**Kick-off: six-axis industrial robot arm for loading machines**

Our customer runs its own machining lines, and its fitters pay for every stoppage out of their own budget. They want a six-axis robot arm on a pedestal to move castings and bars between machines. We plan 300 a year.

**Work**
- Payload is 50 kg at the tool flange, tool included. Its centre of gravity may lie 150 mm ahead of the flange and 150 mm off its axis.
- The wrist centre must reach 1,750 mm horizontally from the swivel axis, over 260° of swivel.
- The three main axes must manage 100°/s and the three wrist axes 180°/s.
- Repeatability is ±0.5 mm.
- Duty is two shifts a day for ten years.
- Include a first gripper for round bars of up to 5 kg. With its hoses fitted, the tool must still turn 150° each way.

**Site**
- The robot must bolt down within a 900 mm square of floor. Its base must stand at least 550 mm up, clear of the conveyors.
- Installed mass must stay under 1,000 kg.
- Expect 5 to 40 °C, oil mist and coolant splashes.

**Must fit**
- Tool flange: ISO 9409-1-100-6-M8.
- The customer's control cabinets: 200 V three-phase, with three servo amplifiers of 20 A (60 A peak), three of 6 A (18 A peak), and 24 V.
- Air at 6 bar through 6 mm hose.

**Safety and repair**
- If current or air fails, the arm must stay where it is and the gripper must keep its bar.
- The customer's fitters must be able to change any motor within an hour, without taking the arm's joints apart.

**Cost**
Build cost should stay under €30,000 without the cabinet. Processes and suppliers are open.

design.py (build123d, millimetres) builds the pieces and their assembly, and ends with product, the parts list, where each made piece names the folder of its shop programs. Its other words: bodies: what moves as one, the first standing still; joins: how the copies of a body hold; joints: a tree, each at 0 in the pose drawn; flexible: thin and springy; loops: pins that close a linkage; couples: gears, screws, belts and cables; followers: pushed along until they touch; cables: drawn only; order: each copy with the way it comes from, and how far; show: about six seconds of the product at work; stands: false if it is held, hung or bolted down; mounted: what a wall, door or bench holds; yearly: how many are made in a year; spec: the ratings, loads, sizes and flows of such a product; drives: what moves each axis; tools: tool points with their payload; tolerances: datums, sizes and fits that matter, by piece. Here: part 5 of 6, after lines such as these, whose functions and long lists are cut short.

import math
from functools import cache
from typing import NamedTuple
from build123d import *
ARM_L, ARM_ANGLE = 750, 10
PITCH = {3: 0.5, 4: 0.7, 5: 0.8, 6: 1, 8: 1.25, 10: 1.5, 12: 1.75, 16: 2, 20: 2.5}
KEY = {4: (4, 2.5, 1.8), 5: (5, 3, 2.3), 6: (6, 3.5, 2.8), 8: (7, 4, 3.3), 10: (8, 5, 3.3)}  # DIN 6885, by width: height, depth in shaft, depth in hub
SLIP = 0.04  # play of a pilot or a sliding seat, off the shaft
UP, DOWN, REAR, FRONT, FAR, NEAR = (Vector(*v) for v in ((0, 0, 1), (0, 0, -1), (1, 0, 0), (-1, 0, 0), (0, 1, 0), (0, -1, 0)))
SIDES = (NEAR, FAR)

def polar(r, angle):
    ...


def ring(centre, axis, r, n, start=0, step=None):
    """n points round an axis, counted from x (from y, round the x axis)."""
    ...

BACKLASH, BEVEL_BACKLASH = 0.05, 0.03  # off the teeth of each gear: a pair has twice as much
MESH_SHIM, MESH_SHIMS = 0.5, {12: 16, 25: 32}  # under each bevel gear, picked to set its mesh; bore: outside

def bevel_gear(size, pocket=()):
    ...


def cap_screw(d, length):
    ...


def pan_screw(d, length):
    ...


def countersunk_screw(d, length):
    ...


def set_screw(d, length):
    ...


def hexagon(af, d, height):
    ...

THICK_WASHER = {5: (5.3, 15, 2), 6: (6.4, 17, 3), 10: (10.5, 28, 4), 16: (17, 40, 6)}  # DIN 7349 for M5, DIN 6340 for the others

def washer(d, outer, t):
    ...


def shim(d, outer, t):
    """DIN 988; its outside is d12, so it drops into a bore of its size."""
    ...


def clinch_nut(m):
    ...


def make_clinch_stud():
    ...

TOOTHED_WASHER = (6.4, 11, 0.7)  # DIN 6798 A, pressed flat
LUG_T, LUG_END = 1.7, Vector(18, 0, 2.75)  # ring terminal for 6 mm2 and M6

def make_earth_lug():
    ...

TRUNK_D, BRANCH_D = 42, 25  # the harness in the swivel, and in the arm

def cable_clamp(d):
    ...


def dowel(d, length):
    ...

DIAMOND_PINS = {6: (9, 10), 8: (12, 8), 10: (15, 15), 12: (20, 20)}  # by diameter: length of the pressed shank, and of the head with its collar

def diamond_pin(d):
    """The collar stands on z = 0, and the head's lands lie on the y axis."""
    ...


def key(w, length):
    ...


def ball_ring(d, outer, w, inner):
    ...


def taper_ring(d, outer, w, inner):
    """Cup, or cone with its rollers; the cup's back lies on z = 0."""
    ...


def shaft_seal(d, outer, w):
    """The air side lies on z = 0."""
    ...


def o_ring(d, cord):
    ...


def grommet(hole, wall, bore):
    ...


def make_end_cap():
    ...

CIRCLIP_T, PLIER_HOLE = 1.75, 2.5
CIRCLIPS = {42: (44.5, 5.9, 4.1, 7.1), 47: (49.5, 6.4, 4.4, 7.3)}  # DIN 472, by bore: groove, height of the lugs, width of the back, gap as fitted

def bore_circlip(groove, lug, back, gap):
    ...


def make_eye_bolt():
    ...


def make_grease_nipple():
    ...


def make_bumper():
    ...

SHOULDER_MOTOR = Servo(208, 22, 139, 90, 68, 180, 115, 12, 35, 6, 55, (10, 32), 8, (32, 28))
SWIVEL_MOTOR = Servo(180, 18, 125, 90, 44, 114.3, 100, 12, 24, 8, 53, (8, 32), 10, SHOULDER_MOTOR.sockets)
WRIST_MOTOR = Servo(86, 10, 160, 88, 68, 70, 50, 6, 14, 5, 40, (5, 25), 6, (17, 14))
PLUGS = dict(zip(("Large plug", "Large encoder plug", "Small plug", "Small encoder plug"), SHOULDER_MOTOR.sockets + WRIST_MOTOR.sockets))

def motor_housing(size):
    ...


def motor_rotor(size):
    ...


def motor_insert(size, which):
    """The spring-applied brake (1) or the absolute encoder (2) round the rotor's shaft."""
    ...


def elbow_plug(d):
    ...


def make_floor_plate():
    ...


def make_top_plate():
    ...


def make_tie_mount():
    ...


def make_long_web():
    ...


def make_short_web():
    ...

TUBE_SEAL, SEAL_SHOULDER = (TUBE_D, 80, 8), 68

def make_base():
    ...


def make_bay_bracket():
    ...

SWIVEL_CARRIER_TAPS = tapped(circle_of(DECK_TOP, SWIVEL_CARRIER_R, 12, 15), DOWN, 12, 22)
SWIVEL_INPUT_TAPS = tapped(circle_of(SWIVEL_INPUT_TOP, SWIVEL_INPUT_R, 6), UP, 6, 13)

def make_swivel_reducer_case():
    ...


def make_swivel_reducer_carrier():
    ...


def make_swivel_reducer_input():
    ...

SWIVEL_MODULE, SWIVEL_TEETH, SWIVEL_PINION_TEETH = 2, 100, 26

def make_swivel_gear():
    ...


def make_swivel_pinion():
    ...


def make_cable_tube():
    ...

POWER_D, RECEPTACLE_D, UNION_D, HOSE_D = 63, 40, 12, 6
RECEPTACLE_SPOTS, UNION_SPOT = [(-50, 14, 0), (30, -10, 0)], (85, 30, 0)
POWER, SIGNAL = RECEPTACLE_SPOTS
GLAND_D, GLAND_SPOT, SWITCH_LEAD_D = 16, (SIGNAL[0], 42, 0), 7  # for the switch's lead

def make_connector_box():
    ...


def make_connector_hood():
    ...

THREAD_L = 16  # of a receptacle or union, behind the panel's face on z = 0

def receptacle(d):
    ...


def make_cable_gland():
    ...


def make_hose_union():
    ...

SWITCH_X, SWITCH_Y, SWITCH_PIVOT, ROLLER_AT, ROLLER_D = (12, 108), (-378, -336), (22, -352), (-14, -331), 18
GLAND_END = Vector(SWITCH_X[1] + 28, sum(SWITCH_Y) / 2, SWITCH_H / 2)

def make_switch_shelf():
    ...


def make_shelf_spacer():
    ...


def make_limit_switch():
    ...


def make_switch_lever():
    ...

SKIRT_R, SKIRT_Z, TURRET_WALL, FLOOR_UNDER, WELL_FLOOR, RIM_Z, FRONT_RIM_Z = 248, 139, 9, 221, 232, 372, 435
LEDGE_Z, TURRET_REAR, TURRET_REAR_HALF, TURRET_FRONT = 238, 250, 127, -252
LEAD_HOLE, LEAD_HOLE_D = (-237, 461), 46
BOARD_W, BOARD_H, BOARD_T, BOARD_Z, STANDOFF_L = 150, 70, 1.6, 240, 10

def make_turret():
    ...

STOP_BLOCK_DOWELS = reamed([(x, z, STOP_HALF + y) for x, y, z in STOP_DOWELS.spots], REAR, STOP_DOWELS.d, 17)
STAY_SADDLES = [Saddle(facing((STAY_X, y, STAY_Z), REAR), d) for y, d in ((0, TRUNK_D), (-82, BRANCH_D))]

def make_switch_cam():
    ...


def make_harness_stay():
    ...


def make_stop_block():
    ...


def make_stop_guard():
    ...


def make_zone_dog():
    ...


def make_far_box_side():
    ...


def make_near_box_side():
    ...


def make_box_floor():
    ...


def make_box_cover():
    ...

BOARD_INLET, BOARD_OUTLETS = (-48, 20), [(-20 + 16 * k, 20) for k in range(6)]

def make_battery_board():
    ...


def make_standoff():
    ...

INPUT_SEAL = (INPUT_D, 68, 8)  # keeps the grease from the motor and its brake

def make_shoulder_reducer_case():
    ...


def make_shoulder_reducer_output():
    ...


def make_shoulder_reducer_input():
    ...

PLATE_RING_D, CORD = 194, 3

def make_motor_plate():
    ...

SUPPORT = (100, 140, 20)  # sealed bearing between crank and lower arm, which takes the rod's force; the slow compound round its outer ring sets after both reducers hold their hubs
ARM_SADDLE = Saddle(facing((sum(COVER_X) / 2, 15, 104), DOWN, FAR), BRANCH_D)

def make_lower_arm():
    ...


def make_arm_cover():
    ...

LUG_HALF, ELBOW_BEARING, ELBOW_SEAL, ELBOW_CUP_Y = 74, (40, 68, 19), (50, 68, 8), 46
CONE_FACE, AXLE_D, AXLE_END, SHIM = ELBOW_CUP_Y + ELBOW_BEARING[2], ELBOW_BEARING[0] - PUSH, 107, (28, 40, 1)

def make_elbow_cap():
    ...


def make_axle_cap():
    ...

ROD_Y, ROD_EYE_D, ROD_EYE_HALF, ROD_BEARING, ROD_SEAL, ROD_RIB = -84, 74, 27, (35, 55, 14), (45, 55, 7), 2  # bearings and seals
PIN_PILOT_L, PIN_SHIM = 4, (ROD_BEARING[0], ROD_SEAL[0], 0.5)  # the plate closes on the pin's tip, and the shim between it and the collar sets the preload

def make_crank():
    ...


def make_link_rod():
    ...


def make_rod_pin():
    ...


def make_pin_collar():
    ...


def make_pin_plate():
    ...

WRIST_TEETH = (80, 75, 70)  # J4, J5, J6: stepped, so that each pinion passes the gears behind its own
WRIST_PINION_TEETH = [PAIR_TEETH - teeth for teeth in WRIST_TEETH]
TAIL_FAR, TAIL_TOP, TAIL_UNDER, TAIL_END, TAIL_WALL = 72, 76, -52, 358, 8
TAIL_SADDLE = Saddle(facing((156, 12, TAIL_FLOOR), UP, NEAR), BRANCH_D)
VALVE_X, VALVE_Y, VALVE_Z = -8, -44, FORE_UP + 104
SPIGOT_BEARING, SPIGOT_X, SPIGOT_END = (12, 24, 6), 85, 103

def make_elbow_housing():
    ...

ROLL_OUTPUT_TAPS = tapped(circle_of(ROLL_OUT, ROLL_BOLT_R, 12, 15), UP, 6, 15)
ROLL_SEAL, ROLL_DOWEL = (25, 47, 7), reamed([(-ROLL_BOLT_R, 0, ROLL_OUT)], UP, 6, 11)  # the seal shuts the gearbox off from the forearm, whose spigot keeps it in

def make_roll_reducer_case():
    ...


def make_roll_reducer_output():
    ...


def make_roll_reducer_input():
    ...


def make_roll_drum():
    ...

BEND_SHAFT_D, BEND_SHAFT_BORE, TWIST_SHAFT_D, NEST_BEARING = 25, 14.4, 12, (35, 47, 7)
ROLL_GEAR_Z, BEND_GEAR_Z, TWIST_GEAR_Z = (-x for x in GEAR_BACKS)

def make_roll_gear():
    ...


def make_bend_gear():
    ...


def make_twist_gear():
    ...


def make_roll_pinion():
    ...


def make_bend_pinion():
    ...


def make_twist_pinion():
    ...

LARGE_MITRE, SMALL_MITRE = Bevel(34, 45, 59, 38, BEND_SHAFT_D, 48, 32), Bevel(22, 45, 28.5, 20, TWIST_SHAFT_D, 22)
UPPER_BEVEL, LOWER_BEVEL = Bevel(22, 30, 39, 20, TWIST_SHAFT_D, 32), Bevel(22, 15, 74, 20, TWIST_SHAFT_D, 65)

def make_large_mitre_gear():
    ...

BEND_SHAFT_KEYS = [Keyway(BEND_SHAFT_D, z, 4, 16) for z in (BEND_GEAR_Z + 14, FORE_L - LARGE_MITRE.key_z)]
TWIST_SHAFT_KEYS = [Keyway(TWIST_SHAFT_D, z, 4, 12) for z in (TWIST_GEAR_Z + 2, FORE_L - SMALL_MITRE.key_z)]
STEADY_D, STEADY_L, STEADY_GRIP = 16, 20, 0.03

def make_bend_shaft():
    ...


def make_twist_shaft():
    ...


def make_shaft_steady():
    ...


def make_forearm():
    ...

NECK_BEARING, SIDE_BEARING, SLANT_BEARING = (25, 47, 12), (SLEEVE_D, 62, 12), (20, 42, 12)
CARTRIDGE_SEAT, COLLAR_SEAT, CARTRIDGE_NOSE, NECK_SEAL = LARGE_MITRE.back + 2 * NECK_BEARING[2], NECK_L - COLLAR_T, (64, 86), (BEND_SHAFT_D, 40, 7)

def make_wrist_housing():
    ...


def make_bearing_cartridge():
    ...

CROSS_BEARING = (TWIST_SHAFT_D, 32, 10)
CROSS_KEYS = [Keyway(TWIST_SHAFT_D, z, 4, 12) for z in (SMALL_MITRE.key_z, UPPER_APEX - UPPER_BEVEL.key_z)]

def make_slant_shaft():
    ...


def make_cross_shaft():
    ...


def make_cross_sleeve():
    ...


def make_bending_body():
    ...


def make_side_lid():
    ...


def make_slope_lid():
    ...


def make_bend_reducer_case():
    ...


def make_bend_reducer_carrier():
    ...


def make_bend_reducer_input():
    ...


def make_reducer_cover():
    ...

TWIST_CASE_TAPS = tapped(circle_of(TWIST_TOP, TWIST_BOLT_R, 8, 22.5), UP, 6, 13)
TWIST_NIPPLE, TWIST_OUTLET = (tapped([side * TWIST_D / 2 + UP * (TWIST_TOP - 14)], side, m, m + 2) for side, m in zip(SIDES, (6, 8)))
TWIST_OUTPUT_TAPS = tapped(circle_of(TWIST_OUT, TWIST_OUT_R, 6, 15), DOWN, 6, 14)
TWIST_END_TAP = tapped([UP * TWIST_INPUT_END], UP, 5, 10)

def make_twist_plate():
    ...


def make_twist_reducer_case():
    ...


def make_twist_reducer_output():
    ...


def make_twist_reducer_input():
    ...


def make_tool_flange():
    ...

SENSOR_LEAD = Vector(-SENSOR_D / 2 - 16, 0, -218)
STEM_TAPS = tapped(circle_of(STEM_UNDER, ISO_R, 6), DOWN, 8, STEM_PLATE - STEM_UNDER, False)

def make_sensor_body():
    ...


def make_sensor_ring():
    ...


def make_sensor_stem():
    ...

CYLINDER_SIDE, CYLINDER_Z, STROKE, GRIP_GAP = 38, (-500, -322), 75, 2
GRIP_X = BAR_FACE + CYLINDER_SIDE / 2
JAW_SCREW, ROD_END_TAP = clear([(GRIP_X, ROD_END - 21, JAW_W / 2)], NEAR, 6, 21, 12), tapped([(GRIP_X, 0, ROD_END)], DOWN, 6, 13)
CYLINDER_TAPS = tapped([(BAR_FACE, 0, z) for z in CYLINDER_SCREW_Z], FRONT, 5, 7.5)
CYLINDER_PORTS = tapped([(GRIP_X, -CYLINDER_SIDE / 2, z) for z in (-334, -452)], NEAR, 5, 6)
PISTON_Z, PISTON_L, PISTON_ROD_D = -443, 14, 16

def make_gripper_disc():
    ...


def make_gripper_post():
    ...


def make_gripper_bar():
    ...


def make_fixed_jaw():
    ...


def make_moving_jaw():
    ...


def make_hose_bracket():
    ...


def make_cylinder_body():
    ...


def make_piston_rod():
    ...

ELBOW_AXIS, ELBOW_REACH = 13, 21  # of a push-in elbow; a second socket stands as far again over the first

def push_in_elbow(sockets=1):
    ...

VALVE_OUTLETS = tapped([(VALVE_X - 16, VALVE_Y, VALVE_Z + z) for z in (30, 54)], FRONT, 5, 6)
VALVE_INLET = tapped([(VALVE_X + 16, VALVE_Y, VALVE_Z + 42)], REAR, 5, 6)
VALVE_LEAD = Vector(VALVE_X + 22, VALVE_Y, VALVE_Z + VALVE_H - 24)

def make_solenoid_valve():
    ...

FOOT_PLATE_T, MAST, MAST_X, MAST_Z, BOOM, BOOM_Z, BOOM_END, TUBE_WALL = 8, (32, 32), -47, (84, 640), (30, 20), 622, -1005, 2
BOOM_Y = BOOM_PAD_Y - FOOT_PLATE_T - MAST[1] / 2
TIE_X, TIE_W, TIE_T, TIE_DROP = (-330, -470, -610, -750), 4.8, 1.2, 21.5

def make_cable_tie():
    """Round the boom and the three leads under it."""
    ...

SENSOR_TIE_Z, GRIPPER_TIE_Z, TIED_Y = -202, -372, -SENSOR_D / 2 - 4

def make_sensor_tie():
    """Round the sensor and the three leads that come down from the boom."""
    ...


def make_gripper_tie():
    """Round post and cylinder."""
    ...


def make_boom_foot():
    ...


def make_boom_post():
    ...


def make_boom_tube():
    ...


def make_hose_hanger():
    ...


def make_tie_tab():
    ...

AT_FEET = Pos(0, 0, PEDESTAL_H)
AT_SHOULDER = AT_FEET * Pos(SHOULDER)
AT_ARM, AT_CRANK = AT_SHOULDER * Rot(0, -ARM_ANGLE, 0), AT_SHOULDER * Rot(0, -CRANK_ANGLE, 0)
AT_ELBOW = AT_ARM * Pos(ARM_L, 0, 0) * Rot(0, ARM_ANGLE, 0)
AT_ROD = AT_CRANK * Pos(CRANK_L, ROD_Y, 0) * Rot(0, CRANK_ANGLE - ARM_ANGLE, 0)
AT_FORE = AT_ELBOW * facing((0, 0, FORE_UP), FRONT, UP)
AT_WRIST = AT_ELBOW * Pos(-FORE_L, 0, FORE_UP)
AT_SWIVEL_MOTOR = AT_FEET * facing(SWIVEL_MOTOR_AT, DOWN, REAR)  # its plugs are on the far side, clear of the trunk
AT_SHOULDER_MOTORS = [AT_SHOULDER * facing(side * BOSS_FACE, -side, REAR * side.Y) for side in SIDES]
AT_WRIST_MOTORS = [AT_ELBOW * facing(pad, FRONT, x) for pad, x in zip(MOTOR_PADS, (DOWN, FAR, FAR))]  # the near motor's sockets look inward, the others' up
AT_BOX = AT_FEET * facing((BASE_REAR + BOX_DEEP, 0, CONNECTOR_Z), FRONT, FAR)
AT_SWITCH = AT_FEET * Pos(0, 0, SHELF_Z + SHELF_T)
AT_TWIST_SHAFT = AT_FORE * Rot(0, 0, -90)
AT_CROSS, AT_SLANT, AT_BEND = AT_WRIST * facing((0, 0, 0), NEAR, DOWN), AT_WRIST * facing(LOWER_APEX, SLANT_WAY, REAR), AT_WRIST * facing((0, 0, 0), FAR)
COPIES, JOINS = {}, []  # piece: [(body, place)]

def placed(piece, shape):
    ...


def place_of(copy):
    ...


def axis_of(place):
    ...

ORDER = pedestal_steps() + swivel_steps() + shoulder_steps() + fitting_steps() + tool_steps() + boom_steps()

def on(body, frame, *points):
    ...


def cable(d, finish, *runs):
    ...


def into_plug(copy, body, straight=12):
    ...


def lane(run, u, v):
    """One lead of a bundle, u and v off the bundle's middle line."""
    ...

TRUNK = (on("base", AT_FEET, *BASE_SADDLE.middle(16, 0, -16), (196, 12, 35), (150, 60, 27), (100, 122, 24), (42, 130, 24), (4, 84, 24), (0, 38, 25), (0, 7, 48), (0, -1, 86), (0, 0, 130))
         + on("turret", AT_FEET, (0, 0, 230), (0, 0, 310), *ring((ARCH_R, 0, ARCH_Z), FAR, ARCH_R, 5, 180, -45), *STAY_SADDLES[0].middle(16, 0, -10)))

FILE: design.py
BRANCH = (on("turret", AT_FEET, *STAY_SADDLES[1].middle(-20, 0, 16), (131, -94, 380), (146, -132, 404), (192, -124, 400), (220, -62, 394), (222, 10, 392), (198, 84, 394), (130, 120, 398), (44, 116, 422), (-40, 70, 462), (-104, 44, 524))
          + on("lower arm", AT_ARM, (185, 40, -80), (205, 34, -15), (275, 20, 66), *ARM_SADDLE.middle(-25, 0, 25), (500, 15, 58), (590, 15, 20), (655, 20, -42))
          + on("elbow", AT_ELBOW, (-10, 28, -80), (48, 28, -80), (88, 26, -52), *TAIL_SADDLE.middle(-26, 0, 14), (202, 10, -8), (198, 8, 36), (172, 8, TAIL_TOP + 4)))
TRUNK_LANES = [(12, 5), (7.5, -10.5), (-2.5, 13), (-14, 8.5), (-12, -0.5), (-5, -10.5), (-2, -1), (-0.5, -18), (-12, -13.5), (-15.5, -7.5)]
BRANCH_LANES = [(-8.1, -2.5), (-7, 5), (8.1, -2.5), (6.8, 5.8), (0, 0), (0, 9), (-5.4, -8.4), (5.4, -8.4), (0, -9.5)]


def behind(spot):
    """Out of the back of a fitting in the panel."""
    return on("base", AT_BOX, *[Vector(spot) + UP * (THREAD_L + z) for z in (0, 6)])


def up_the_swivel(spot, k):
    return behind(spot) + lane(TRUNK, *TRUNK_LANES[k])


def to_the_elbow(spot, trunk_lane, branch_lane):
    """Up the swivel, through half a turn that hangs between the stay's two clamps, and along the lower arm."""
    trunk, branch = up_the_swivel(spot, trunk_lane), along_the_arm(branch_lane)
    middle, half = (trunk[-1][1] + branch[0][1]) / 2, (trunk[-1][1] - branch[0][1]) / 2
    return trunk + [("turret", middle + half * along + DOWN * half.length * down) for along, down in (polar(1, 60), polar(1, 120))] + branch


def from_lug(number):
    return on("base", place_of(f"Earth lug-{number}"), LUG_END, LUG_END + REAR * 8)


def from_board(spot):
    """From a plug on the battery board, through the window into the well."""
    y, z, x = spot[0], BOARD_Z + spot[1], TURRET_REAR + STANDOFF_L + 12
    return on("turret", AT_FEET, (x, y, z), *ring((x + 6, y, z + 34), FAR, 34, 7, -90, 30), (TURRET_REAR - 30, y, z + 66))


def out_of_cheek(side, k):
    """Up the hollow of a cheek and out to the shoulder motor's power (0) or encoder (1) plug."""
    (x, z), y, shift = LEAD_HOLE, side.Y, 14 * k - 5
    return on("turret", AT_FEET, (-40, y * 190, 356 + shift), (-140, y * 178, 404 + shift), (x + 18, y * 184, z - 14 + shift), (x, y * 224, z - shift))


def along_the_arm(k):
    return lane(BRANCH, *BRANCH_LANES[k])


def to_wrist_motor(k, plug):
    """The last run to a plug of motor k; the leads of the far and the top motor climb between these two."""
    x = 178 - 28 * k + 14 * (plug != "Small plug")
    climb = [(x, 22, 158), (x, 56, 198)] * (k > 0) + [(x + 14, 60, 262)] * (k > 1)
    return on("elbow", AT_ELBOW, *climb) + into_plug(f"{plug}-{k + 1}", "elbow")


def over_the_motors(x, *end):
    return on("elbow", AT_ELBOW, (x, -22, 158), (x, -56, 200), (x - 14, -60, 262), *end)


def over_the_boom(k):
    y = BOOM_Y + 7 * k - 7
    return on("elbow", AT_ELBOW, (MAST_X + 4 - 7 * k, BOOM_Y + 22, 380), (MAST_X + 4 - 7 * k, BOOM_Y + 22, 440), (MAST_X - 2 - 7 * k, BOOM_Y + 23, 530), (MAST_X - 45, BOOM_Y + 20, BOOM_Z - 42 - 6 * k),
              (MAST_X - 105, y, BOOM_Z - 21), (MAST_X - 160, y, BOOM_Z - 17), (-500, y, BOOM_Z - 17), (BOOM_END + 220, y, BOOM_Z - 17), (BOOM_END + 160, y, BOOM_Z - 19))


def down_to_tool(k):
    """The leads hang from the boom twisted round each other, with slack for the wrist."""
    twist = [Vector(BOOM_END - 52 + 5 * n, BOOM_Y, 520 - 47 * n) + Vector(*polar(5 + 2 * n, 120 * k + 90 * n)) for n in range(8)]
    return on("elbow", AT_ELBOW, *twist) + on("flange", AT_WRIST, (10 * k - 10, -125, -100), (8 * k - 8, -94, -162), *[(7 * k - 7, TIED_Y, SENSOR_TIE_Z + z) for z in (8, -6)])


def in_elbow(copy, body, socket=1):
    return on(body, place_of(copy), *[(ELBOW_REACH + x, 0, socket * ELBOW_AXIS) for x in (14, -4)])


def in_union(number, body, front):
    return on(body, place_of(f"Hose union-{number}"), *[(0, 0, z) for z in ((28, 10) if front else (-THREAD_L - 14, 4 - THREAD_L))])


RUBBER, SLEEVE, HOSE, AMBER, EARTH = "black rubber", "dark grey rubber", "#2f8c8c plastic", "#c9a85a plastic", "#9fb52a plastic"
CABLES = [
    cable(15, SLEEVE, up_the_swivel(POWER, 0), on("turret", AT_FEET, (133, 26, 276), (122, 72, 260), (84, 124, 274), (24, 156, 312)), into_plug("Large plug-1", "turret")),
    cable(15, SLEEVE, up_the_swivel(POWER, 1), on("turret", AT_FEET, (162, 0, 272), (178, -50, 247), (150, -128, 250), (60, -180, 290)), out_of_cheek(NEAR, 0), into_plug("Large plug-2", "turret")),
    cable(15, SLEEVE, up_the_swivel(POWER, 2), on("turret", AT_FEET, (134, 10, 266), (148, 56, 246), (132, 132, 250), (56, 188, 288)), out_of_cheek(FAR, 0), into_plug("Large plug-3", "turret")),
    *[cable(8, SLEEVE, to_the_elbow(POWER, k + 3, 2 * k), to_wrist_motor(k, "Small plug")) for k in range(3)],
    cable(10, RUBBER, up_the_swivel(SIGNAL, 6), on("turret", AT_FEET, (143, -4, 286), (162, -20, 270), (184, -42, 288), (198, -49, 316)), from_board(BOARD_INLET)[::-1]),
    cable(7, RUBBER, from_board(BOARD_OUTLETS[1]), on("turret", AT_FEET, (186, 30, 338), (130, 90, 352), (40, 126, 378)), into_plug("Large encoder plug-1", "turret")),
    *[cable(7, RUBBER, from_board(BOARD_OUTLETS[k]), on("turret", AT_FEET, (182, 96 * side.Y, 330), (90, 166 * side.Y, 332)), out_of_cheek(side, 1), into_plug(f"Large encoder plug-{n}", "turret")) for side, k, n in zip(SIDES, (0, 5), (2, 3))],
    *[cable(7, RUBBER, from_board(BOARD_OUTLETS[k + 2]), on("turret", AT_FEET, (186 - 5 * k, 12 * k - 8, 320 - 4 * k), (172, -64, 300 - 9 * k), (162, -98, 280 - 6 * k), (143, -94, 280 - 3 * k)), along_the_arm(2 * k + 1), to_wrist_motor(k, "Small encoder plug")) for k in range(3)],
    cable(SWITCH_LEAD_D, AMBER, on("base", AT_SWITCH, GLAND_END, GLAND_END + REAR * 20), on("base", AT_FEET, (215, -360, 88), (310, -374, -30), (385, -335, -120), (440, -200, -130), (464, -60, -50), (436, 10, 14)),
          on("base", AT_BOX * Pos(GLAND_SPOT), *[(0, 0, z) for z in (-28, -22, THREAD_L, 21)], (0, -8, 40), (0, -26, 48), (0, -44, 40)), behind(SIGNAL)[::-1]),
    cable(5, RUBBER, to_the_elbow(SIGNAL, 7, 6), over_the_motors(140, (70, VALVE_Y - 6, 335), VALVE_LEAD + REAR * 16, VALVE_LEAD)),
    cable(5, RUBBER, to_the_elbow(SIGNAL, 8, 7), over_the_motors(152, (40, -100, 300)), over_the_boom(2), on("elbow", AT_ELBOW, (BOOM_END + 40, BOOM_Y + 34, 560)), down_to_tool(2),
          on("flange", AT_WRIST, (-60, -85, -285), (-120, -25, -255), SENSOR_LEAD + FRONT * 16, SENSOR_LEAD)),
    cable(HOSE_D, AMBER, to_the_elbow(UNION_SPOT, 9, 8), over_the_motors(128, (70, -95, 285)), in_elbow("Push-in elbow-3", "elbow")),
    *[cable(HOSE_D, AMBER, in_elbow(f"Push-in elbow-{k + 1}", "elbow")[::-1], over_the_boom(k), in_union(4 + k, "elbow", False)) for k in range(2)],
    *[cable(HOSE_D, HOSE, in_union(4 + k, "elbow", True)[::-1], down_to_tool(k), on("flange", AT_WRIST, (15 + 22 * k, -82, -310)), in_union(2 + k, "flange", True)) for k in range(2)],
    cable(HOSE_D, AMBER, in_union(2, "flange", False)[::-1], on("flange", AT_WRIST, (60, -50, -500), (135, -45, -455), (165, -36, -375)), in_elbow("Check valve-1", "flange")),
    cable(HOSE_D, AMBER, in_union(3, "flange", False)[::-1], on("flange", AT_WRIST, (75, -62, -505), (135, -50, -485), (140, -36, -440)), in_elbow("Throttle elbow-1", "flange")),
    cable(HOSE_D, AMBER, in_elbow("Throttle elbow-1", "flange", 2)[::-1], on("flange", AT_WRIST, (136, -48, -380)), in_elbow("Check valve-1", "flange", 2)),
    cable(5, EARTH, from_lug(2), on("base", AT_FEET, (252, -52, 92), (284, -58, 68)), behind(POWER)[::-1]),
    cable(5, EARTH, from_lug(1), on("base", AT_BOX, (-46, -28, 18), (-42, -18, 42), (-47, 6, 50)), behind(POWER)[::-1]),
]


# ---------------------------------------------------------------- product
ORANGE, GREY, GREEN, BLACK = "#e0641c paint", "#4a4e54 paint", "#a9b8ad paint", "#1c1d20 paint"
IRON, ALLOY, MILD, C45, GEAR_STEEL, SHEET_STEEL, LIGHT = "ductile iron EN-GJS-600-3", "aluminium A356", "mild steel S235", "steel C45", "case-hardening steel 16MnCr5", "steel DC01", "aluminium 6061-T6"


def made(material, finish, *names):
    return {name: {"folder": name.lower().replace(" ", "_"), "material": material, "finish": finish} for name in names}


def bought(name, material, finish, grams, *threads):
    return {"bought": name, "material": material, "finish": finish, "grams": grams, **({"threads": [t for group in threads for t in group]} if threads else {})}


def female(holes):
    return [{"male": False, "d": holes.d, "pitch": PITCH[holes.d], "from": tuple(p), "to": tuple(Vector(p) - holes.out * holes.depth)} for p in holes.spots]


def thread(male, d, pitch, z0, z1, x=0, y=0):
    return [{"male": male, "d": d, "pitch": pitch, "from": (x, y, z0), "to": (x, y, z1)}]


def rings(name, unit, inner_grams, outer_grams):
    return {f"{name} {part} ring": bought(unit, "bearing steel 100Cr6", "ground steel", grams) for part, grams in (("inner", inner_grams), ("outer", outer_grams))}


def motor_parts(name, unit, size, finish, *grams):
    housing, rotor, brake, encoder = grams
    return {f"{name} housing": bought(unit, "aluminium", finish, housing), f"{name} rotor": bought(unit, "steel", "ground steel", rotor, female(size.end_hole())),
            f"{name} brake": bought(unit, "steel", "zinc steel", brake), f"{name} encoder": bought(unit, "aluminium", "black plastic", encoder)}


def reducer_parts(name, unit, finish, **parts):
    return {f"{name} {part}": bought(unit, "steel", finish if part == "case" else "ground steel", grams, *map(female, taps)) for part, (grams, *taps) in parts.items()}


def standard(prefix, norm, finish):
    return {name: {"bought": norm + name.removeprefix(prefix), "finish": finish} for name in COPIES if name.startswith(prefix + " M")}


def bevel_unit(name, size, grams):
    return bought(f"straight bevel gear, module {size.module}, {size.teeth} teeth, {name}, hardened, lapped in pairs to {2 * BEVEL_BACKLASH} of backlash, bore {size.bore} with keyway", "steel 16MnCr5", "ground steel", grams, female(size.set_screw()))


def hinge(name, on, moves, frame, axis=None, span=None, **more):
    return {"name": name, "type": "hinge", "on": on, "moves": moves, "at": tuple(frame.position), "axis": [round(v, 6) for v in axis or axis_of(frame)], **({"range": span} if span else {}), **more}


def gearing(follows, drive, ratio, follower, driver, **more):
    return {"follows": follows, "drive": drive, "ratio": ratio, "between": [follower, driver], **more}


def key_loop(gear, shaft, frame, keyway):
    return {"between": [gear, shaft], "at": tuple((frame * Pos(keyway.shaft / 2, 0, keyway.z)).position), "axis": [round(v, 6) for v in axis_of(frame)]}


def pose(*values, seconds):
    return {"move": dict(zip(("J1 swivel", "J2 lower arm", "J3 crank", "J4 roll", "J5 bend", "J6 twist", "grip"), values)), "seconds": seconds}


def drive(joint, motor, k, rated, peak, speed, **more):
    return {"joint": joint, "by": [f"{motor} housing-{k}", f"{motor} rotor-{k}"], "rated": rated, "peak": peak, "speed": speed, "brake": True, **more}


SWIVEL_RATIO, SHOULDER_RATIO, ROLL_RATIO, BEND_RATIO, TWIST_RATIO = 39, 145, 31, 41, 35
ROLL_SPUR, BEND_SPUR, TWIST_SPUR = (gear / pinion for gear, pinion in zip(WRIST_TEETH, WRIST_PINION_TEETH))
SENSOR = "spring-loaded collision sensor, size 130, ISO 9409-1-100 faces, 24 V switch"
CYLINDER = f"air cylinder 25 x {STROKE}, double acting, non-rotating, rod end with two flats and female M6, ports M5, 290 N at 6 bar"
SWITCH = "roller lever limit switch, metal case, IP67, 2 NC contacts, 6 A 250 V, trips at 12 degrees of 45"
BODIES = {}
for piece_name, piece_copies in COPIES.items():
    for number, (body_name, _) in enumerate(piece_copies, 1):
        BODIES.setdefault(body_name, []).append(f"{piece_name}-{number}")

if __name__ == "__main__":
    assembly = Compound(children=[
        *placed("Floor plate", make_floor_plate()),  # Floor plate
        *placed("Top plate", make_top_plate()),  # Top plate
        *placed("Long web", make_long_web()),  # Long web
        *placed("Short web", make_short_web()),  # Short web
        *placed("Tie mount", make_tie_mount()),  # Tie mount
        *placed("Swivel reducer case", make_swivel_reducer_case()),  # Swivel reducer case
        *placed("Swivel reducer carrier", make_swivel_reducer_carrier()),  # Swivel reducer carrier
        *placed("Swivel reducer input", make_swivel_reducer_input()),  # Swivel reducer input
        *placed("Swivel gear", make_swivel_gear()),  # Swivel gear
        *placed("Turret", make_turret()),  # Turret
        *placed("Base", make_base()),  # Base
        *placed("Cable tube", make_cable_tube()),  # Cable tube
        *placed("Tube seal", shaft_seal(*TUBE_SEAL)),  # Tube seal
        *placed("Grease nipple", make_grease_nipple()),  # Grease nipple
        *placed("Harness stay", make_harness_stay()),  # Harness stay
        *placed("Bay bracket", make_bay_bracket()),  # Bay bracket
        *placed("Cable clamp 42", cable_clamp(TRUNK_D)),  # Cable clamp 42
        *placed("Cable clamp 25", cable_clamp(BRANCH_D)),  # Cable clamp 25
        *placed("Swivel motor housing", motor_housing(SWIVEL_MOTOR)),  # Swivel motor housing
        *placed("Swivel motor brake", motor_insert(SWIVEL_MOTOR, 1)),  # Swivel motor brake
        *placed("Swivel motor encoder", motor_insert(SWIVEL_MOTOR, 2)),  # Swivel motor encoder
        *placed("Swivel motor rotor", motor_rotor(SWIVEL_MOTOR)),  # Swivel motor rotor
        *placed("Swivel pinion", make_swivel_pinion()),  # Swivel pinion
        *placed("Large plug", elbow_plug(PLUGS["Large plug"])),  # Large plug
        *placed("Large encoder plug", elbow_plug(PLUGS["Large encoder plug"])),  # Large encoder plug
        *placed("Lower arm", make_lower_arm()),  # Lower arm
        *placed("Crank", make_crank()),  # Crank
        *placed("Arm cover", make_arm_cover()),  # Arm cover
        *placed("Bumper", make_bumper()),  # Bumper
        *placed("Support bearing inner ring", ball_ring(*SUPPORT, True)),  # Support bearing inner ring
        *placed("Support bearing outer ring", ball_ring(*SUPPORT, False)),  # Support bearing outer ring
        *placed("Pin plate", make_pin_plate()),  # Pin plate
        *placed("Shoulder motor housing", motor_housing(SHOULDER_MOTOR)),  # Shoulder motor housing
        *placed("Shoulder motor brake", motor_insert(SHOULDER_MOTOR, 1)),  # Shoulder motor brake
        *placed("Shoulder motor encoder", motor_insert(SHOULDER_MOTOR, 2)),  # Shoulder motor encoder
        *placed("Shoulder motor rotor", motor_rotor(SHOULDER_MOTOR)),  # Shoulder motor rotor
        *placed("Shoulder reducer input", make_shoulder_reducer_input()),  # Shoulder reducer input
        *placed("Motor plate", make_motor_plate()),  # Motor plate

        *placed("Input seal", shaft_seal(*INPUT_SEAL)),  # Input seal
        *placed("Plate O-ring", o_ring(PLATE_RING_D, CORD)),  # Plate O-ring
        *placed("Cheek grommet", grommet(LEAD_HOLE_D, TURRET_WALL, 38)),  # Cheek grommet
        *placed("Shoulder reducer case", make_shoulder_reducer_case()),  # Shoulder reducer case
        *placed("Shoulder reducer output", make_shoulder_reducer_output()),  # Shoulder reducer output
        *placed("Elbow housing", make_elbow_housing()),  # Elbow housing
        *placed("Roll gear", make_roll_gear()),  # Roll gear
        *placed("Bend gear", make_bend_gear()),  # Bend gear
        *placed("Nest bearing inner ring", ball_ring(*NEST_BEARING, True)),  # Nest bearing inner ring
        *placed("Nest bearing outer ring", ball_ring(*NEST_BEARING, False)),  # Nest bearing outer ring
        *placed("Roll reducer case", make_roll_reducer_case()),  # Roll reducer case
        *placed("Roll reducer output", make_roll_reducer_output()),  # Roll reducer output
        *placed("Roll reducer input", make_roll_reducer_input()),  # Roll reducer input
        *placed("Roll drum", make_roll_drum()),  # Roll drum
        *placed("Roll seal", shaft_seal(*ROLL_SEAL)),  # Roll seal
        *placed("Wrist housing", make_wrist_housing()),  # Wrist housing
        *placed("Bearing cartridge", make_bearing_cartridge()),  # Bearing cartridge
        *placed("Neck seal", shaft_seal(*NECK_SEAL)),  # Neck seal
        *placed("Cross sleeve", make_cross_sleeve()),  # Cross sleeve
        *placed("Cross bearing inner ring", ball_ring(*CROSS_BEARING, True)),  # Cross bearing inner ring
        *placed("Cross bearing outer ring", ball_ring(*CROSS_BEARING, False)),  # Cross bearing outer ring
        *placed("Bending body", make_bending_body()),  # Bending body
        *placed("Bend shaft", make_bend_shaft()),  # Bend shaft
        *placed("Twist shaft", make_twist_shaft()),  # Twist shaft
        *placed("Cross shaft", make_cross_shaft()),  # Cross shaft
        *placed("Slant shaft", make_slant_shaft()),  # Slant shaft
        *placed("Large mitre gear", make_large_mitre_gear()),  # Large mitre gear
        *placed("Shaft steady", make_shaft_steady()),  # Shaft steady
        *placed("Small bearing inner ring", ball_ring(*SPIGOT_BEARING, True)),  # Small bearing inner ring
        *placed("Small bearing outer ring", ball_ring(*SPIGOT_BEARING, False)),  # Small bearing outer ring
        *placed("Small mitre gear", bevel_gear(SMALL_MITRE)),  # Small mitre gear
        *placed("Neck bearing inner ring", ball_ring(*NECK_BEARING, True)),  # Neck bearing inner ring
        *placed("Neck bearing outer ring", ball_ring(*NECK_BEARING, False)),  # Neck bearing outer ring
        *placed("Upper bevel gear", bevel_gear(UPPER_BEVEL)),  # Upper bevel gear
        *placed("Side bearing inner ring", ball_ring(*SIDE_BEARING, True)),  # Side bearing inner ring
        *placed("Side bearing outer ring", ball_ring(*SIDE_BEARING, False)),  # Side bearing outer ring
        *placed("Slant bearing inner ring", ball_ring(*SLANT_BEARING, True)),  # Slant bearing inner ring
        *placed("Slant bearing outer ring", ball_ring(*SLANT_BEARING, False)),  # Slant bearing outer ring
        *placed("Lower bevel gear", bevel_gear(LOWER_BEVEL)),  # Lower bevel gear
        *placed("Mesh shim 12", washer(12 + SLIP, MESH_SHIMS[12], MESH_SHIM)),  # Mesh shim 12
        *placed("Mesh shim 25", washer(25 + SLIP, MESH_SHIMS[25], MESH_SHIM)),  # Mesh shim 25
        *placed("Bend reducer input", make_bend_reducer_input()),  # Bend reducer input
        *placed("Bend reducer case", make_bend_reducer_case()),  # Bend reducer case
        *placed("Bend reducer carrier", make_bend_reducer_carrier()),  # Bend reducer carrier
        *placed("Twist reducer case", make_twist_reducer_case()),  # Twist reducer case
        *placed("Twist reducer output", make_twist_reducer_output()),  # Twist reducer output
        *placed("Twist reducer input", make_twist_reducer_input()),  # Twist reducer input
        *placed("Twist plate", make_twist_plate()),  # Twist plate
        *placed("Reducer cover", make_reducer_cover()),  # Reducer cover
        *placed("Side lid", make_side_lid()),  # Side lid
        *placed("Slope lid", make_slope_lid()),  # Slope lid
        *placed("Tool flange", make_tool_flange()),  # Tool flange
        *placed("Forearm", make_forearm()),  # Forearm
        *placed("Twist gear", make_twist_gear()),  # Twist gear
        *placed("End cap", make_end_cap()),  # End cap
        *placed("Wrist motor housing", motor_housing(WRIST_MOTOR)),  # Wrist motor housing
        *placed("Wrist motor brake", motor_insert(WRIST_MOTOR, 1)),  # Wrist motor brake
        *placed("Wrist motor encoder", motor_insert(WRIST_MOTOR, 2)),  # Wrist motor encoder
        *placed("Wrist motor rotor", motor_rotor(WRIST_MOTOR)),  # Wrist motor rotor
        *placed("Roll pinion", make_roll_pinion()),  # Roll pinion
        *placed("Small plug", elbow_plug(PLUGS["Small plug"])),  # Small plug
        *placed("Small encoder plug", elbow_plug(PLUGS["Small encoder plug"])),  # Small encoder plug
        *placed("Bend pinion", make_bend_pinion()),  # Bend pinion
        *placed("Twist pinion", make_twist_pinion()),  # Twist pinion
        *placed("Elbow bearing inner ring", taper_ring(*ELBOW_BEARING, True)),  # Elbow bearing inner ring
        *placed("Elbow bearing outer ring", taper_ring(*ELBOW_BEARING, False)),  # Elbow bearing outer ring
        *placed("Elbow seal", shaft_seal(*ELBOW_SEAL)),  # Elbow seal
        *placed("Link rod", make_link_rod()),  # Link rod
        *placed("Rod bearing inner ring", taper_ring(*ROD_BEARING, True)),  # Rod bearing inner ring
        *placed("Rod bearing outer ring", taper_ring(*ROD_BEARING, False)),  # Rod bearing outer ring
        *placed("Rod seal", shaft_seal(*ROD_SEAL)),  # Rod seal
        *placed("Pin collar", make_pin_collar()),  # Pin collar
        *placed("Elbow cap", make_elbow_cap()),  # Elbow cap
        *placed("Axle cap", make_axle_cap()),  # Axle cap
        *placed("Shim ring", shim(*SHIM)),  # Shim ring
        *placed("Pin shim", shim(*PIN_SHIM)),  # Pin shim
        *placed("Rod pin", make_rod_pin()),  # Rod pin
        *placed("Connector box", make_connector_box()),  # Connector box
        *placed("Power receptacle", receptacle(POWER_D)),  # Power receptacle
        *placed("Receptacle", receptacle(RECEPTACLE_D)),  # Receptacle
        *placed("Hose union", make_hose_union()),  # Hose union
        *placed("Cable gland", make_cable_gland()),  # Cable gland
        *placed("Lock nut M16", hexagon(19, GLAND_D, 3)),  # Lock nut M16
        *placed("Earth lug", make_earth_lug()),  # Earth lug
        *placed("Toothed washer", washer(*TOOTHED_WASHER)),  # Toothed washer
        *placed("Near box side", make_near_box_side()),  # Near box side
        *placed("Far box side", make_far_box_side()),  # Far box side
        *placed("Box floor", make_box_floor()),  # Box floor
        *placed("Switch shelf", make_switch_shelf()),  # Switch shelf
        *placed("Shelf spacer", make_shelf_spacer()),  # Shelf spacer
        *placed("Connector hood", make_connector_hood()),  # Connector hood
        *placed("Limit switch", make_limit_switch()),  # Limit switch
        *placed("Switch lever", make_switch_lever()),  # Switch lever
        *placed("Stop block", make_stop_block()),  # Stop block
        *placed("Stop guard", make_stop_guard()),  # Stop guard
        *placed("Zone dog", make_zone_dog()),  # Zone dog
        *placed("Switch cam", make_switch_cam()),  # Switch cam
        *placed("Standoff", make_standoff()),  # Standoff
        *placed("Battery board", make_battery_board()),  # Battery board
        *placed("Box cover", make_box_cover()),  # Box cover
        *placed("Lifting eye", make_eye_bolt()),  # Lifting eye
        *placed("Gripper disc", make_gripper_disc()),  # Gripper disc
        *placed("Gripper post", make_gripper_post()),  # Gripper post
        *placed("Cylinder body", make_cylinder_body()),  # Cylinder body
        *placed("Piston rod", make_piston_rod()),  # Piston rod
        *placed("Moving jaw", make_moving_jaw()),  # Moving jaw
        *placed("Push-in elbow", push_in_elbow()),  # Push-in elbow
        *placed("Check valve", push_in_elbow(2)),  # Check valve
        *placed("Throttle elbow", push_in_elbow(2)),  # Throttle elbow
        *placed("Gripper bar", make_gripper_bar()),  # Gripper bar
        *placed("Fixed jaw", make_fixed_jaw()),  # Fixed jaw
        *placed("Hose bracket", make_hose_bracket()),  # Hose bracket
        *placed("Sensor body", make_sensor_body()),  # Sensor body
        *placed("Sensor ring", make_sensor_ring()),  # Sensor ring
        *placed("Sensor stem", make_sensor_stem()),  # Sensor stem
        *placed("Boom foot", make_boom_foot()),  # Boom foot
        *placed("Boom post", make_boom_post()),  # Boom post
        *placed("Boom tube", make_boom_tube()),  # Boom tube
        *placed("Hose hanger", make_hose_hanger()),  # Hose hanger
        *placed("Tie tab", make_tie_tab()),  # Tie tab
        *placed("Solenoid valve", make_solenoid_valve()),  # Solenoid valve
        *placed("Cable tie", make_cable_tie()),  # Cable tie
        *placed("Sensor tie", make_sensor_tie()),  # Sensor tie
        *placed("Gripper tie", make_gripper_tie()),  # Gripper tie
        *placed("Circlip 42", bore_circlip(*CIRCLIPS[42])),  # Circlip 42
        *placed("Circlip 47", bore_circlip(*CIRCLIPS[47])),  # Circlip 47
        *placed("Clinch nut M4", clinch_nut(4)),  # Clinch nut M4
        *placed("Clinch nut M5", clinch_nut(5)),  # Clinch nut M5
        *placed("Clinch stud", make_clinch_stud()),  # Clinch stud
        *placed("Countersunk screw M12x60", countersunk_screw(12, 60)),  # Countersunk screw M12x60
        *placed("Diamond pin 6", diamond_pin(6)),  # Diamond pin 6
        *placed("Diamond pin 8", diamond_pin(8)),  # Diamond pin 8
        *placed("Diamond pin 10", diamond_pin(10)),  # Diamond pin 10
        *placed("Diamond pin 12", diamond_pin(12)),  # Diamond pin 12
        *placed("Dowel 5x24", dowel(5, 24)),  # Dowel 5x24
        *placed("Dowel 8x40", dowel(8, 40)),  # Dowel 8x40
        *placed("Dowel 12x40", dowel(12, 40)),  # Dowel 12x40
        *placed("Key 4x12", key(4, 12)),  # Key 4x12
        *placed("Key 4x16", key(4, 16)),  # Key 4x16
        *placed("Key 5x20", key(5, 20)),  # Key 5x20
        *placed("Key 5x25", key(5, 25)),  # Key 5x25
        *placed("Key 8x32", key(8, 32)),  # Key 8x32
        *placed("Key 10x32", key(10, 32)),  # Key 10x32
        *placed("Lock nut M12", hexagon(15, UNION_D, 2.5)),  # Lock nut M12
        *placed("Lock nut M40", hexagon(46, RECEPTACLE_D, 5)),  # Lock nut M40
        *placed("Lock nut M63", hexagon(70, POWER_D, 6)),  # Lock nut M63
        *placed("Nut M6", hexagon(10, 6, 5.2)),  # Nut M6
        *placed("Nut M12", hexagon(18, 12, 10.8)),  # Nut M12
        *placed("Pan screw M3x6", pan_screw(3, 6)),  # Pan screw M3x6
        *placed("Pan screw M4x8", pan_screw(4, 8)),  # Pan screw M4x8
        *placed("Pan screw M5x10", pan_screw(5, 10)),  # Pan screw M5x10
        *placed("Screw M5x10", cap_screw(5, 10)),  # Screw M5x10
        *placed("Screw M5x12", cap_screw(5, 12)),  # Screw M5x12
        *placed("Screw M5x16", cap_screw(5, 16)),  # Screw M5x16
        *placed("Screw M5x20", cap_screw(5, 20)),  # Screw M5x20
        *placed("Screw M5x30", cap_screw(5, 30)),  # Screw M5x30
        *placed("Screw M5x35", cap_screw(5, 35)),  # Screw M5x35
        *placed("Screw M5x40", cap_screw(5, 40)),  # Screw M5x40
        *placed("Screw M6x12", cap_screw(6, 12)),  # Screw M6x12
        *placed("Screw M6x16", cap_screw(6, 16)),  # Screw M6x16
        *placed("Screw M6x20", cap_screw(6, 20)),  # Screw M6x20
        *placed("Screw M6x25", cap_screw(6, 25)),  # Screw M6x25
        *placed("Screw M6x30", cap_screw(6, 30)),  # Screw M6x30
        *placed("Screw M6x35", cap_screw(6, 35)),  # Screw M6x35
        *placed("Screw M6x55", cap_screw(6, 55)),  # Screw M6x55
        *placed("Screw M8x20", cap_screw(8, 20)),  # Screw M8x20
        *placed("Screw M8x25", cap_screw(8, 25)),  # Screw M8x25
        *placed("Screw M8x35", cap_screw(8, 35)),  # Screw M8x35
        *placed("Screw M8x40", cap_screw(8, 40)),  # Screw M8x40
        *placed("Screw M8x70", cap_screw(8, 70)),  # Screw M8x70
        *placed("Screw M8x90", cap_screw(8, 90)),  # Screw M8x90
        *placed("Screw M10x25", cap_screw(10, 25)),  # Screw M10x25
        *placed("Screw M10x40", cap_screw(10, 40)),  # Screw M10x40
        *placed("Screw M10x60", cap_screw(10, 60)),  # Screw M10x60
        *placed("Screw M12x35", cap_screw(12, 35)),  # Screw M12x35
        *placed("Screw M12x40", cap_screw(12, 40)),  # Screw M12x40
        *placed("Screw M12x90", cap_screw(12, 90)),  # Screw M12x90
        *placed("Screw M16x55", cap_screw(16, 55)),  # Screw M16x55
        *placed("Screw M20x55", cap_screw(20, 55)),  # Screw M20x55
        *placed("Set screw M4x4", set_screw(4, 4)),  # Set screw M4x4
        *placed("Set screw M5x6", set_screw(5, 6)),  # Set screw M5x6
        *placed("Set screw M6x6", set_screw(6, 6)),  # Set screw M6x6
        *placed("Set screw M8x8", set_screw(8, 8)),  # Set screw M8x8
        *placed("Thick washer M5", washer(*THICK_WASHER[5])),  # Thick washer M5
        *placed("Thick washer M6", washer(*THICK_WASHER[6])),  # Thick washer M6
        *placed("Thick washer M10", washer(*THICK_WASHER[10])),  # Thick washer M10
        *placed("Thick washer M16", washer(*THICK_WASHER[16])),  # Thick washer M16
        *placed("Washer M20", washer(21, 37, 3)),  # Washer M20
    ])

product = {
    "name": "Six-axis parallel-link handling robot, 50 kg, on a pedestal",
    "yearly": 300,
    "pieces": {
        **made(MILD, "#2b2e30 paint", "Floor plate"), **made(MILD, GREEN, "Top plate", "Long web", "Short web", "Boom foot", "Boom post", "Boom tube", "Tie tab"), **made(SHEET_STEEL, GREEN, "Hose hanger"),
        **made(IRON, ORANGE, "Base", "Turret", "Crank", "Link rod"), **made(ALLOY, ORANGE, "Lower arm", "Elbow housing", "Forearm", "Wrist housing", "Bending body"),
        **made(SHEET_STEEL, ORANGE, "Connector box", "Connector hood", "Near box side", "Far box side", "Box floor", "Box cover", "Arm cover", "Stop guard", "Side lid", "Slope lid"), **made(SHEET_STEEL, "zinc steel", "Hose bracket", "Switch cam", "Bay bracket"), **made(SHEET_STEEL, BLACK, "Harness stay"),
        **made(MILD, ORANGE, "Switch shelf", "Shelf spacer", "Twist plate"), **made(LIGHT, ORANGE, "Motor plate", "Reducer cover", "Bearing cartridge"), **made(LIGHT, GREY, "Roll drum"), **made(LIGHT, "aluminium", "Cable tube"),
        **made(C45, GREY, "Elbow cap", "Axle cap", "Pin plate"), **made(C45, "blackened steel", "Stop block", "Zone dog", "Tool flange", "Gripper bar", "Fixed jaw", "Moving jaw"), **made(MILD, "blackened steel", "Gripper disc", "Gripper post"),
        **made("alloy steel 42CrMo4", "steel", "Rod pin"), **made(C45, "steel", "Pin collar", "Cross sleeve", "Slant shaft"), **made(C45, "ground steel", "Bend shaft", "Cross shaft", "Twist shaft"),
        **made(GEAR_STEEL, "ground steel", "Swivel gear", "Swivel pinion", "Roll gear", "Bend gear", "Twist gear", "Roll pinion", "Bend pinion", "Twist pinion"), **made("FR4", "green", "Battery board"),
        **reducer_parts("Swivel reducer", f"hollow cycloidal reducer with seal and roller main bearings for 5000 N m of tilt, 1500 N m, ratio {SWIVEL_RATIO}", "ground steel", case=(9000,), carrier=(9500, SWIVEL_CARRIER_TAPS), input=(1500, SWIVEL_INPUT_TAPS)),
        **reducer_parts("Shoulder reducer", f"cycloidal reducer with main bearings and seal, 2450 N m, ratio {SHOULDER_RATIO}", "ground steel", case=(9000,), output=(9500,), input=(700,)),
        **reducer_parts("Roll reducer", f"hollow cycloidal reducer with seal and roller main bearings for 1500 N m of tilt, 260 N m, ratio {ROLL_RATIO}", "ground steel", case=(4500,), output=(2800, ROLL_OUTPUT_TAPS), input=(700,)),
        **reducer_parts("Bend reducer", f"cycloidal reducer with main bearing and seal, 210 N m, ratio {BEND_RATIO}", ORANGE, case=(1400,), carrier=(1500,), input=(250,)),
        **reducer_parts("Twist reducer", f"cycloidal reducer with main bearings, seal and zeroing hole, 150 N m, ratio {TWIST_RATIO}", "blackened steel", case=(2600, TWIST_CASE_TAPS, TWIST_NIPPLE, TWIST_OUTLET), output=(1600, TWIST_OUTPUT_TAPS), input=(110, TWIST_END_TAP)),
        **motor_parts("Swivel motor", "AC servo motor 200 V 3.8 kW, 12 N m, 3000 rpm, with oil seal, 24 V brake of 35 N m, thermal protector and absolute encoder", SWIVEL_MOTOR, BLACK, 8500, 3500, 1700, 150),
        **motor_parts("Shoulder motor", "AC servo motor 200 V 4.2 kW, 20 N m at 2000 rpm, to 3000 rpm, with oil seal, 24 V brake of 35 N m, thermal protector and absolute encoder", SHOULDER_MOTOR, BLACK, 10000, 4500, 2000, 120),
        **motor_parts("Wrist motor", "AC servo motor 200 V 1 kW, 3.2 N m at 3000 rpm, to 3500 rpm, with oil seal, 24 V brake of 4 N m, thermal protector and absolute encoder", WRIST_MOTOR, "#35383d paint", 2600, 1100, 500, 120),
        "Large plug": bought("keyed elbow plug, split shell 32, 4 poles of 73 A and 4 of 7.5 A", "aluminium", "#5c5f58 paint", 220), "Small plug": bought("keyed elbow plug, shell 17, 4 poles of 23 A and 4 of 3 A", "aluminium", "#5c5f58 paint", 45),
        "Large encoder plug": bought("keyed elbow plug, split shell 28, 10 poles of 5 A", "aluminium", "#5c5f58 paint", 160), "Small encoder plug": bought("keyed elbow plug, shell 14, 8 poles of 2 A", "aluminium", "#5c5f58 paint", 30),
        "Power receptacle": bought("keyed panel receptacle M63, 50 poles: 11 of 73 A, 15 of 23 A, 24 of 7.5 A, earth mates first", "aluminium", "#5c5f58 paint", 340, thread(True, POWER_D, 1.5, 0, -THREAD_L)),
        "Receptacle": bought("keyed panel receptacle M40, 37 poles, 13 A", "aluminium", "#5c5f58 paint", 130, thread(True, RECEPTACLE_D, 1.5, 0, -THREAD_L)),
        "Large mitre gear": bevel_unit("mitre", LARGE_MITRE, 210), "Small mitre gear": bevel_unit("mitre", SMALL_MITRE, 35), "Upper bevel gear": bevel_unit("shaft angle 60", UPPER_BEVEL, 45), "Lower bevel gear": bevel_unit("shaft angle 30", LOWER_BEVEL, 50),
        **rings("Support bearing", "ball bearing 6920-2RS, 100 x 140 x 20, sealed", 340, 490), **rings("Elbow bearing", "taper roller bearing 32008, 40 x 68 x 19", 180, 90), **rings("Rod bearing", "taper roller bearing 32907, 35 x 55 x 14", 80, 43),
        **rings("Nest bearing", "ball bearing 6807 C3, 35 x 47 x 7", 12, 17), **rings("Side bearing", "ball bearing 6908-2RS, 40 x 62 x 12, sealed", 45, 65),
        **{f"{name} {part} ring": {"bought": f"BEARING {number}"} for name, number in (("Small bearing", 6901), ("Cross bearing", 6201), ("Slant bearing", 6004), ("Neck bearing", 6005)) for part in ("inner", "outer")},
        **{name: bought("rotary shaft seal {} x {} x {}, type A, nbr".format(*size), "rubber NBR", "black rubber", grams) for name, size, grams in (
            ("Elbow seal", ELBOW_SEAL, 20), ("Rod seal", ROD_SEAL, 9), ("Tube seal", TUBE_SEAL, 26), ("Input seal", INPUT_SEAL, 19), ("Roll seal", ROLL_SEAL, 13), ("Neck seal", NECK_SEAL, 8))},
        **{name: bought("shim ring {} x {} x {}, steel, DIN 988".format(*size), "steel strip, cold rolled", "steel", grams) for name, size, grams in (("Shim ring", SHIM, 5), ("Pin shim", PIN_SHIM, 2.4))},
        **{f"Mesh shim {d}": bought(f"precision shim {d} x {outer} x {MESH_SHIM}, steel", "steel strip, cold rolled", "steel", round((outer * outer - d * d) * 0.003, 1)) for d, outer in MESH_SHIMS.items()},
        **{f"Cable clamp {d}": bought(f"saddle clamp for a cable bundle of {d} mm, rubber-lined steel, two M5", "zinc steel", "zinc steel", d) for d in (TRUNK_D, BRANCH_D)},
        "Earth lug": bought("bare ring terminal 6 mm2, M6", "copper, tinned", "tin", 2.1), "Clinch stud": {"bought": "STUD M6x12", "finish": "zinc steel"}, **standard("Clinch nut", "CLINCH", "zinc steel"),
        "Shaft steady": bought(f"sintered bronze bush {TWIST_SHAFT_D} x {STEADY_D} x {STEADY_L}", "sintered bronze SINT-A50, oil-soaked", "bronze", 11.6),
        "End cap": bought("sealing end cap 24 x 7, nbr", "rubber NBR", "black rubber", 4), "Plate O-ring": {"bought": f"ORING {PLATE_RING_D}x{CORD}"},
        **{f"Circlip {d}": {**bought(f"bore circlip DIN 472 {d} x {CIRCLIP_T}, groove {CIRCLIPS[d][0]} x 1.85", "spring steel", "blackened steel", grams), "flexible": True} for d, grams in ((42, 5.4), (47, 6.5))},
        **{name: {**bought(f"nylon cable tie {TIE_W} x {length}", "PA6", "white plastic", round(0.007 * length, 1)), "flexible": True} for name, length in (("Cable tie", 160), ("Gripper tie", 360), ("Sensor tie", 500))},
        "Tie mount": bought("self-adhesive mount for cable ties, 26 x 26", "PA6", "white plastic", 2),
        "Cable gland": bought("cable gland M16x1.5 with cord grip, for 4.5 to 10 mm, long thread", "brass", "nickel", 32, thread(True, GLAND_D, 1.5, 0, -THREAD_L)),
        "Lock nut M16": bought("hex lock nut M16x1.5, 19 across flats, 3 high", "brass", "nickel", 3, thread(False, GLAND_D, 1.5, 0, 3)),
        "Cheek grommet": bought("rubber grommet for a 46 mm hole in a 9 mm wall, bore 38", "rubber", "black rubber", 12),
        "Toothed washer": bought("toothed lock washer DIN6798 A for M6, 11 x 0.7", "spring steel", "zinc steel", 0.3),
        **{f"Key {w}x{length}": bought(f"parallel key DIN6885 A {w} x {KEY[w][0]} x {length}, steel C45", C45, "steel", round(w * KEY[w][0] * length * 0.0074, 1)) for w, length in ((4, 12), (4, 16), (5, 20), (5, 25), (8, 32), (10, 32))},
        **standard("Screw", "ISO4762", "blackened steel"), **standard("Pan screw", "ISO7045", "zinc steel"), **standard("Set screw", "ISO4026", "blackened steel"), **standard("Countersunk screw", "ISO10642", "blackened steel"),
        **standard("Washer", "ISO7089", "zinc steel"), **standard("Nut", "ISO4032", "zinc steel"), **{f"Dowel {size}": {"bought": f"ISO2338 {size}"} for size in ("5x24", "8x40", "12x40")},
        **{f"Diamond pin {d}": bought(f"diamond locating pin {d} x {sum(lengths)} with collar, hardened, shank m6, head g6", "steel", "ground steel", round(d * d * sum(lengths) * 0.0054, 1)) for d, lengths in DIAMOND_PINS.items()},
        **{f"Thick washer M{m}": bought(f"thick washer DIN{7349 if m == 5 else 6340} for M{m}, {outer} x {t}, hardened", "steel", "blackened steel", round(outer * outer * t * 0.0053, 1)) for m, (_, outer, t) in THICK_WASHER.items()},
        "Lock nut M40": bought("hex lock nut M40x1.5, 46 across flats, 5 high", "brass", "nickel", 26, thread(False, RECEPTACLE_D, 1.5, 0, 5)),
        "Lock nut M63": bought("hex lock nut M63x1.5, 70 across flats, 6 high", "brass", "nickel", 57, thread(False, POWER_D, 1.5, 0, 6)),
        "Lock nut M12": bought("hex lock nut M12x1, 15 across flats, 2.5 high", "brass", "nickel", 2, thread(False, UNION_D, 1, 0, 2.5)),
        "Standoff": bought("brass board spacer M3 x 10 with stud", "brass", "brass", 2.2, thread(True, 3, 0.5, 0, -6), thread(False, 3, 0.5, STANDOFF_L, 3)),
        "Lifting eye": bought("eye bolt DIN580 M20, 1200 kg, steel C15E, zinc-plated", "steel", "#6b6d6e paint", 419, thread(True, 20, PITCH[20], 0, -30)),
        "Grease nipple": bought("cone grease nipple M6", "steel", "zinc steel", 3, thread(True, 6, PITCH[6], 0, -5.5)),
        "Bumper": bought("urethane stop bumper 28 x 30, counterbored, with a steel sleeve for M8", "rubber", "black rubber", 18),
        "Limit switch": bought(SWITCH, "zinc", "#55584f paint", 280), "Switch lever": bought(SWITCH, "steel", "blackened steel", 40),
        "Sensor body": bought(SENSOR, "aluminium", GREY, 1500), "Sensor ring": bought(SENSOR, "aluminium", "#c8922a paint", 400), "Sensor stem": bought(SENSOR, "steel", "#6b6d6e paint", 1400, female(STEM_TAPS)),
        "Cylinder body": bought(CYLINDER, "aluminium", "aluminium", 480, female(CYLINDER_TAPS), female(CYLINDER_PORTS)),
        "Piston rod": bought(CYLINDER, "steel", "chrome", 260, female(ROD_END_TAP)),
        "Solenoid valve": bought("pneumatic solenoid valve 5/2 on a foot, two coils, detented, ports M5, with exhaust silencers, 24 V DC 2 W", "aluminium", "#77839a paint", 190, female(VALVE_OUTLETS), female(VALVE_INLET)),
        "Push-in elbow": bought("push-in elbow M5, 6 mm tube, swivelling, 10 bar", "brass", "brass", 7, thread(True, 5, PITCH[5], 0, -4)),
        "Check valve": bought("pilot-operated check valve with throttle, M5, push-in ports for 6 mm tube, 10 bar", "brass", "brass", 22, thread(True, 5, PITCH[5], 0, -4)),
        "Throttle elbow": bought("one-way throttle with two push-in ports, M5, 6 mm tube, 10 bar", "brass", "brass", 20, thread(True, 5, PITCH[5], 0, -4)),
        "Hose union": bought("push-in bulkhead union M12x1, 6 mm tube, 10 bar", "brass", "nickel", 16, thread(True, UNION_D, 1, 0, -THREAD_L)),
    },
    "bodies": BODIES,
    "joins": JOINS,
    "tolerances": {
        # the twist plate's dowel holes are reamed through once it is screwed on; the neck's with a stub reamer, on a set that is bolted up, marked, parted and washed
        "together": [["Twist plate", "Bending body"], ["Forearm", "Bearing cartridge"], ["Forearm", "Wrist housing"], ["Bearing cartridge", "Wrist housing"]],
        "Stop block": {"features": [{"at": tuple(Vector(p) + FRONT * 8), "size": "H7", "position": 0.02} for p in STOP_BLOCK_DOWELS.spots]},
    },
    "joints": [
        hinge("J1 swivel", "base", "turret", AT_FEET, UP, [-150, 150]),
        # the controller also keeps J2 less J3 between 0 and 133 degrees, just short of the arm's bumpers, so neither runs its whole range with the other at rest
        hinge("J2 lower arm", "turret", "lower arm", AT_SHOULDER, NEAR, [-10, 140], after={"J3 crank": -10}),
        hinge("J3 crank", "turret", "crank", AT_SHOULDER, NEAR, [-30, 110], after={"J2 lower arm": 110, "J5 bend": 130}),
        hinge("elbow pivot", "lower arm", "elbow", AT_ELBOW, NEAR), hinge("rod pivot", "crank", "link rod", AT_ROD, NEAR),
        # the wrist's ranges are the bare robot's; with this gripper's hoses a program uses about half a turn each way of J4 and J6
        hinge("J4 roll", "elbow", "forearm", AT_FORE, None, [-360, 360], after={"J2 lower arm": 80, "J3 crank": 0, "J5 bend": 90}),
        hinge("J5 bend", "forearm", "wrist", AT_WRIST, FAR, [-35, 215], after={"J2 lower arm": 80, "J3 crank": 0, "J4 roll": 0}),
        hinge("J6 twist", "wrist", "flange", AT_WRIST, UP, [-360, 360], after={"J2 lower arm": 80, "J3 crank": 0, "J4 roll": 0, "J5 bend": 0}),
        {"name": "grip", "type": "slide", "on": "flange", "moves": "jaw", "at": tuple((AT_WRIST * Pos(GRIP_X, 0, PISTON_Z)).position), "axis": tuple(UP), "range": [-GRIP_GAP, STROKE - GRIP_GAP]},
        hinge("switch lever", "base", "switch lever", AT_SWITCH * Pos(*SWITCH_PIVOT), UP, [0, 45]),
        hinge("swivel input", "turret", "swivel input", AT_FEET), hinge("swivel rotor", "turret", "swivel rotor", AT_SWIVEL_MOTOR, UP),
        *[hinge(f"{link} rotor", "turret", f"{link} rotor", motor, NEAR) for link, motor in zip(("crank", "lower arm"), AT_SHOULDER_MOTORS)],
        *[hinge(f"{axis} rotor", "elbow", f"{axis} rotor", motor) for axis, motor in zip(("roll", "bend", "twist"), AT_WRIST_MOTORS)],
        hinge("roll input", "elbow", "roll input", AT_FORE), hinge("bend shaft", "forearm", "bend shaft", AT_FORE), hinge("twist shaft", "forearm", "twist shaft", AT_FORE),
        hinge("bend input", "forearm", "bend input", AT_BEND), hinge("cross shaft", "forearm", "cross shaft", AT_CROSS), hinge("slant shaft", "wrist", "slant shaft", AT_SLANT), hinge("twist input", "wrist", "twist input", AT_WRIST),
        hinge("bend gear", "elbow", "bend gear", AT_FORE * Pos(0, 0, ROLL_GEAR_Z)), hinge("twist gear", "elbow", "twist gear", AT_FORE * Pos(0, 0, TWIST_GEAR_Z)), hinge("cross bevel", "wrist", "cross bevel", AT_CROSS * Pos(0, 0, CROSS_KEYS[1].z)),
    ],
    "loops": [
        {"between": ["link rod", "elbow"], "at": tuple((AT_ROD * Pos(ARM_L, 0, 0)).position), "axis": tuple(NEAR)},
        # the wrist is a differential: its drives pass J4 and J5 through these keys
        key_loop("bend gear", "bend shaft", AT_FORE, BEND_SHAFT_KEYS[0]), key_loop("cross bevel", "cross shaft", AT_CROSS, CROSS_KEYS[1]), key_loop("twist gear", "twist shaft", AT_TWIST_SHAFT, TWIST_SHAFT_KEYS[0]),
    ],

    "couples": [
        gearing("swivel input", "J1 swivel", -SWIVEL_RATIO, "Swivel reducer input-1", "Swivel reducer carrier-1", unit=True),
        gearing("swivel rotor", "swivel input", -SWIVEL_TEETH / SWIVEL_PINION_TEETH, "Swivel pinion-1", "Swivel gear-1"),
        gearing("crank rotor", "J3 crank", SHOULDER_RATIO, "Shoulder reducer input-1", "Shoulder reducer output-1", unit=True),
        gearing("lower arm rotor", "J2 lower arm", SHOULDER_RATIO, "Shoulder reducer input-2", "Shoulder reducer output-2", unit=True),
        gearing("roll input", "J4 roll", ROLL_RATIO, "Roll reducer input-1", "Roll reducer output-1", unit=True),
        gearing("roll rotor", "roll input", -ROLL_SPUR, "Roll pinion-1", "Roll gear-1"),
        gearing("bend input", "J5 bend", -BEND_RATIO, "Bend reducer input-1", "Bend reducer case-1", unit=True),
        gearing("bend shaft", "bend input", 1, "Large mitre gear-1", "Large mitre gear-2"),
        gearing("bend rotor", "bend gear", -BEND_SPUR, "Bend pinion-1", "Bend gear-1"),
        gearing("twist input", "J6 twist", TWIST_RATIO, "Twist reducer input-1", "Twist reducer output-1", unit=True),
        gearing("slant shaft", "twist input", -1, "Lower bevel gear-1", "Lower bevel gear-2"),
        gearing("cross bevel", "slant shaft", -1, "Upper bevel gear-1", "Upper bevel gear-2"),
        gearing("twist shaft", "cross shaft", 1, "Small mitre gear-1", "Small mitre gear-2"),
        gearing("twist rotor", "twist gear", -TWIST_SPUR, "Twist pinion-1", "Twist gear-1"),
    ],
    "followers": [{"joint": "switch lever", "between": ["Switch lever-1", "Switch cam-1"], "toward": -1}],
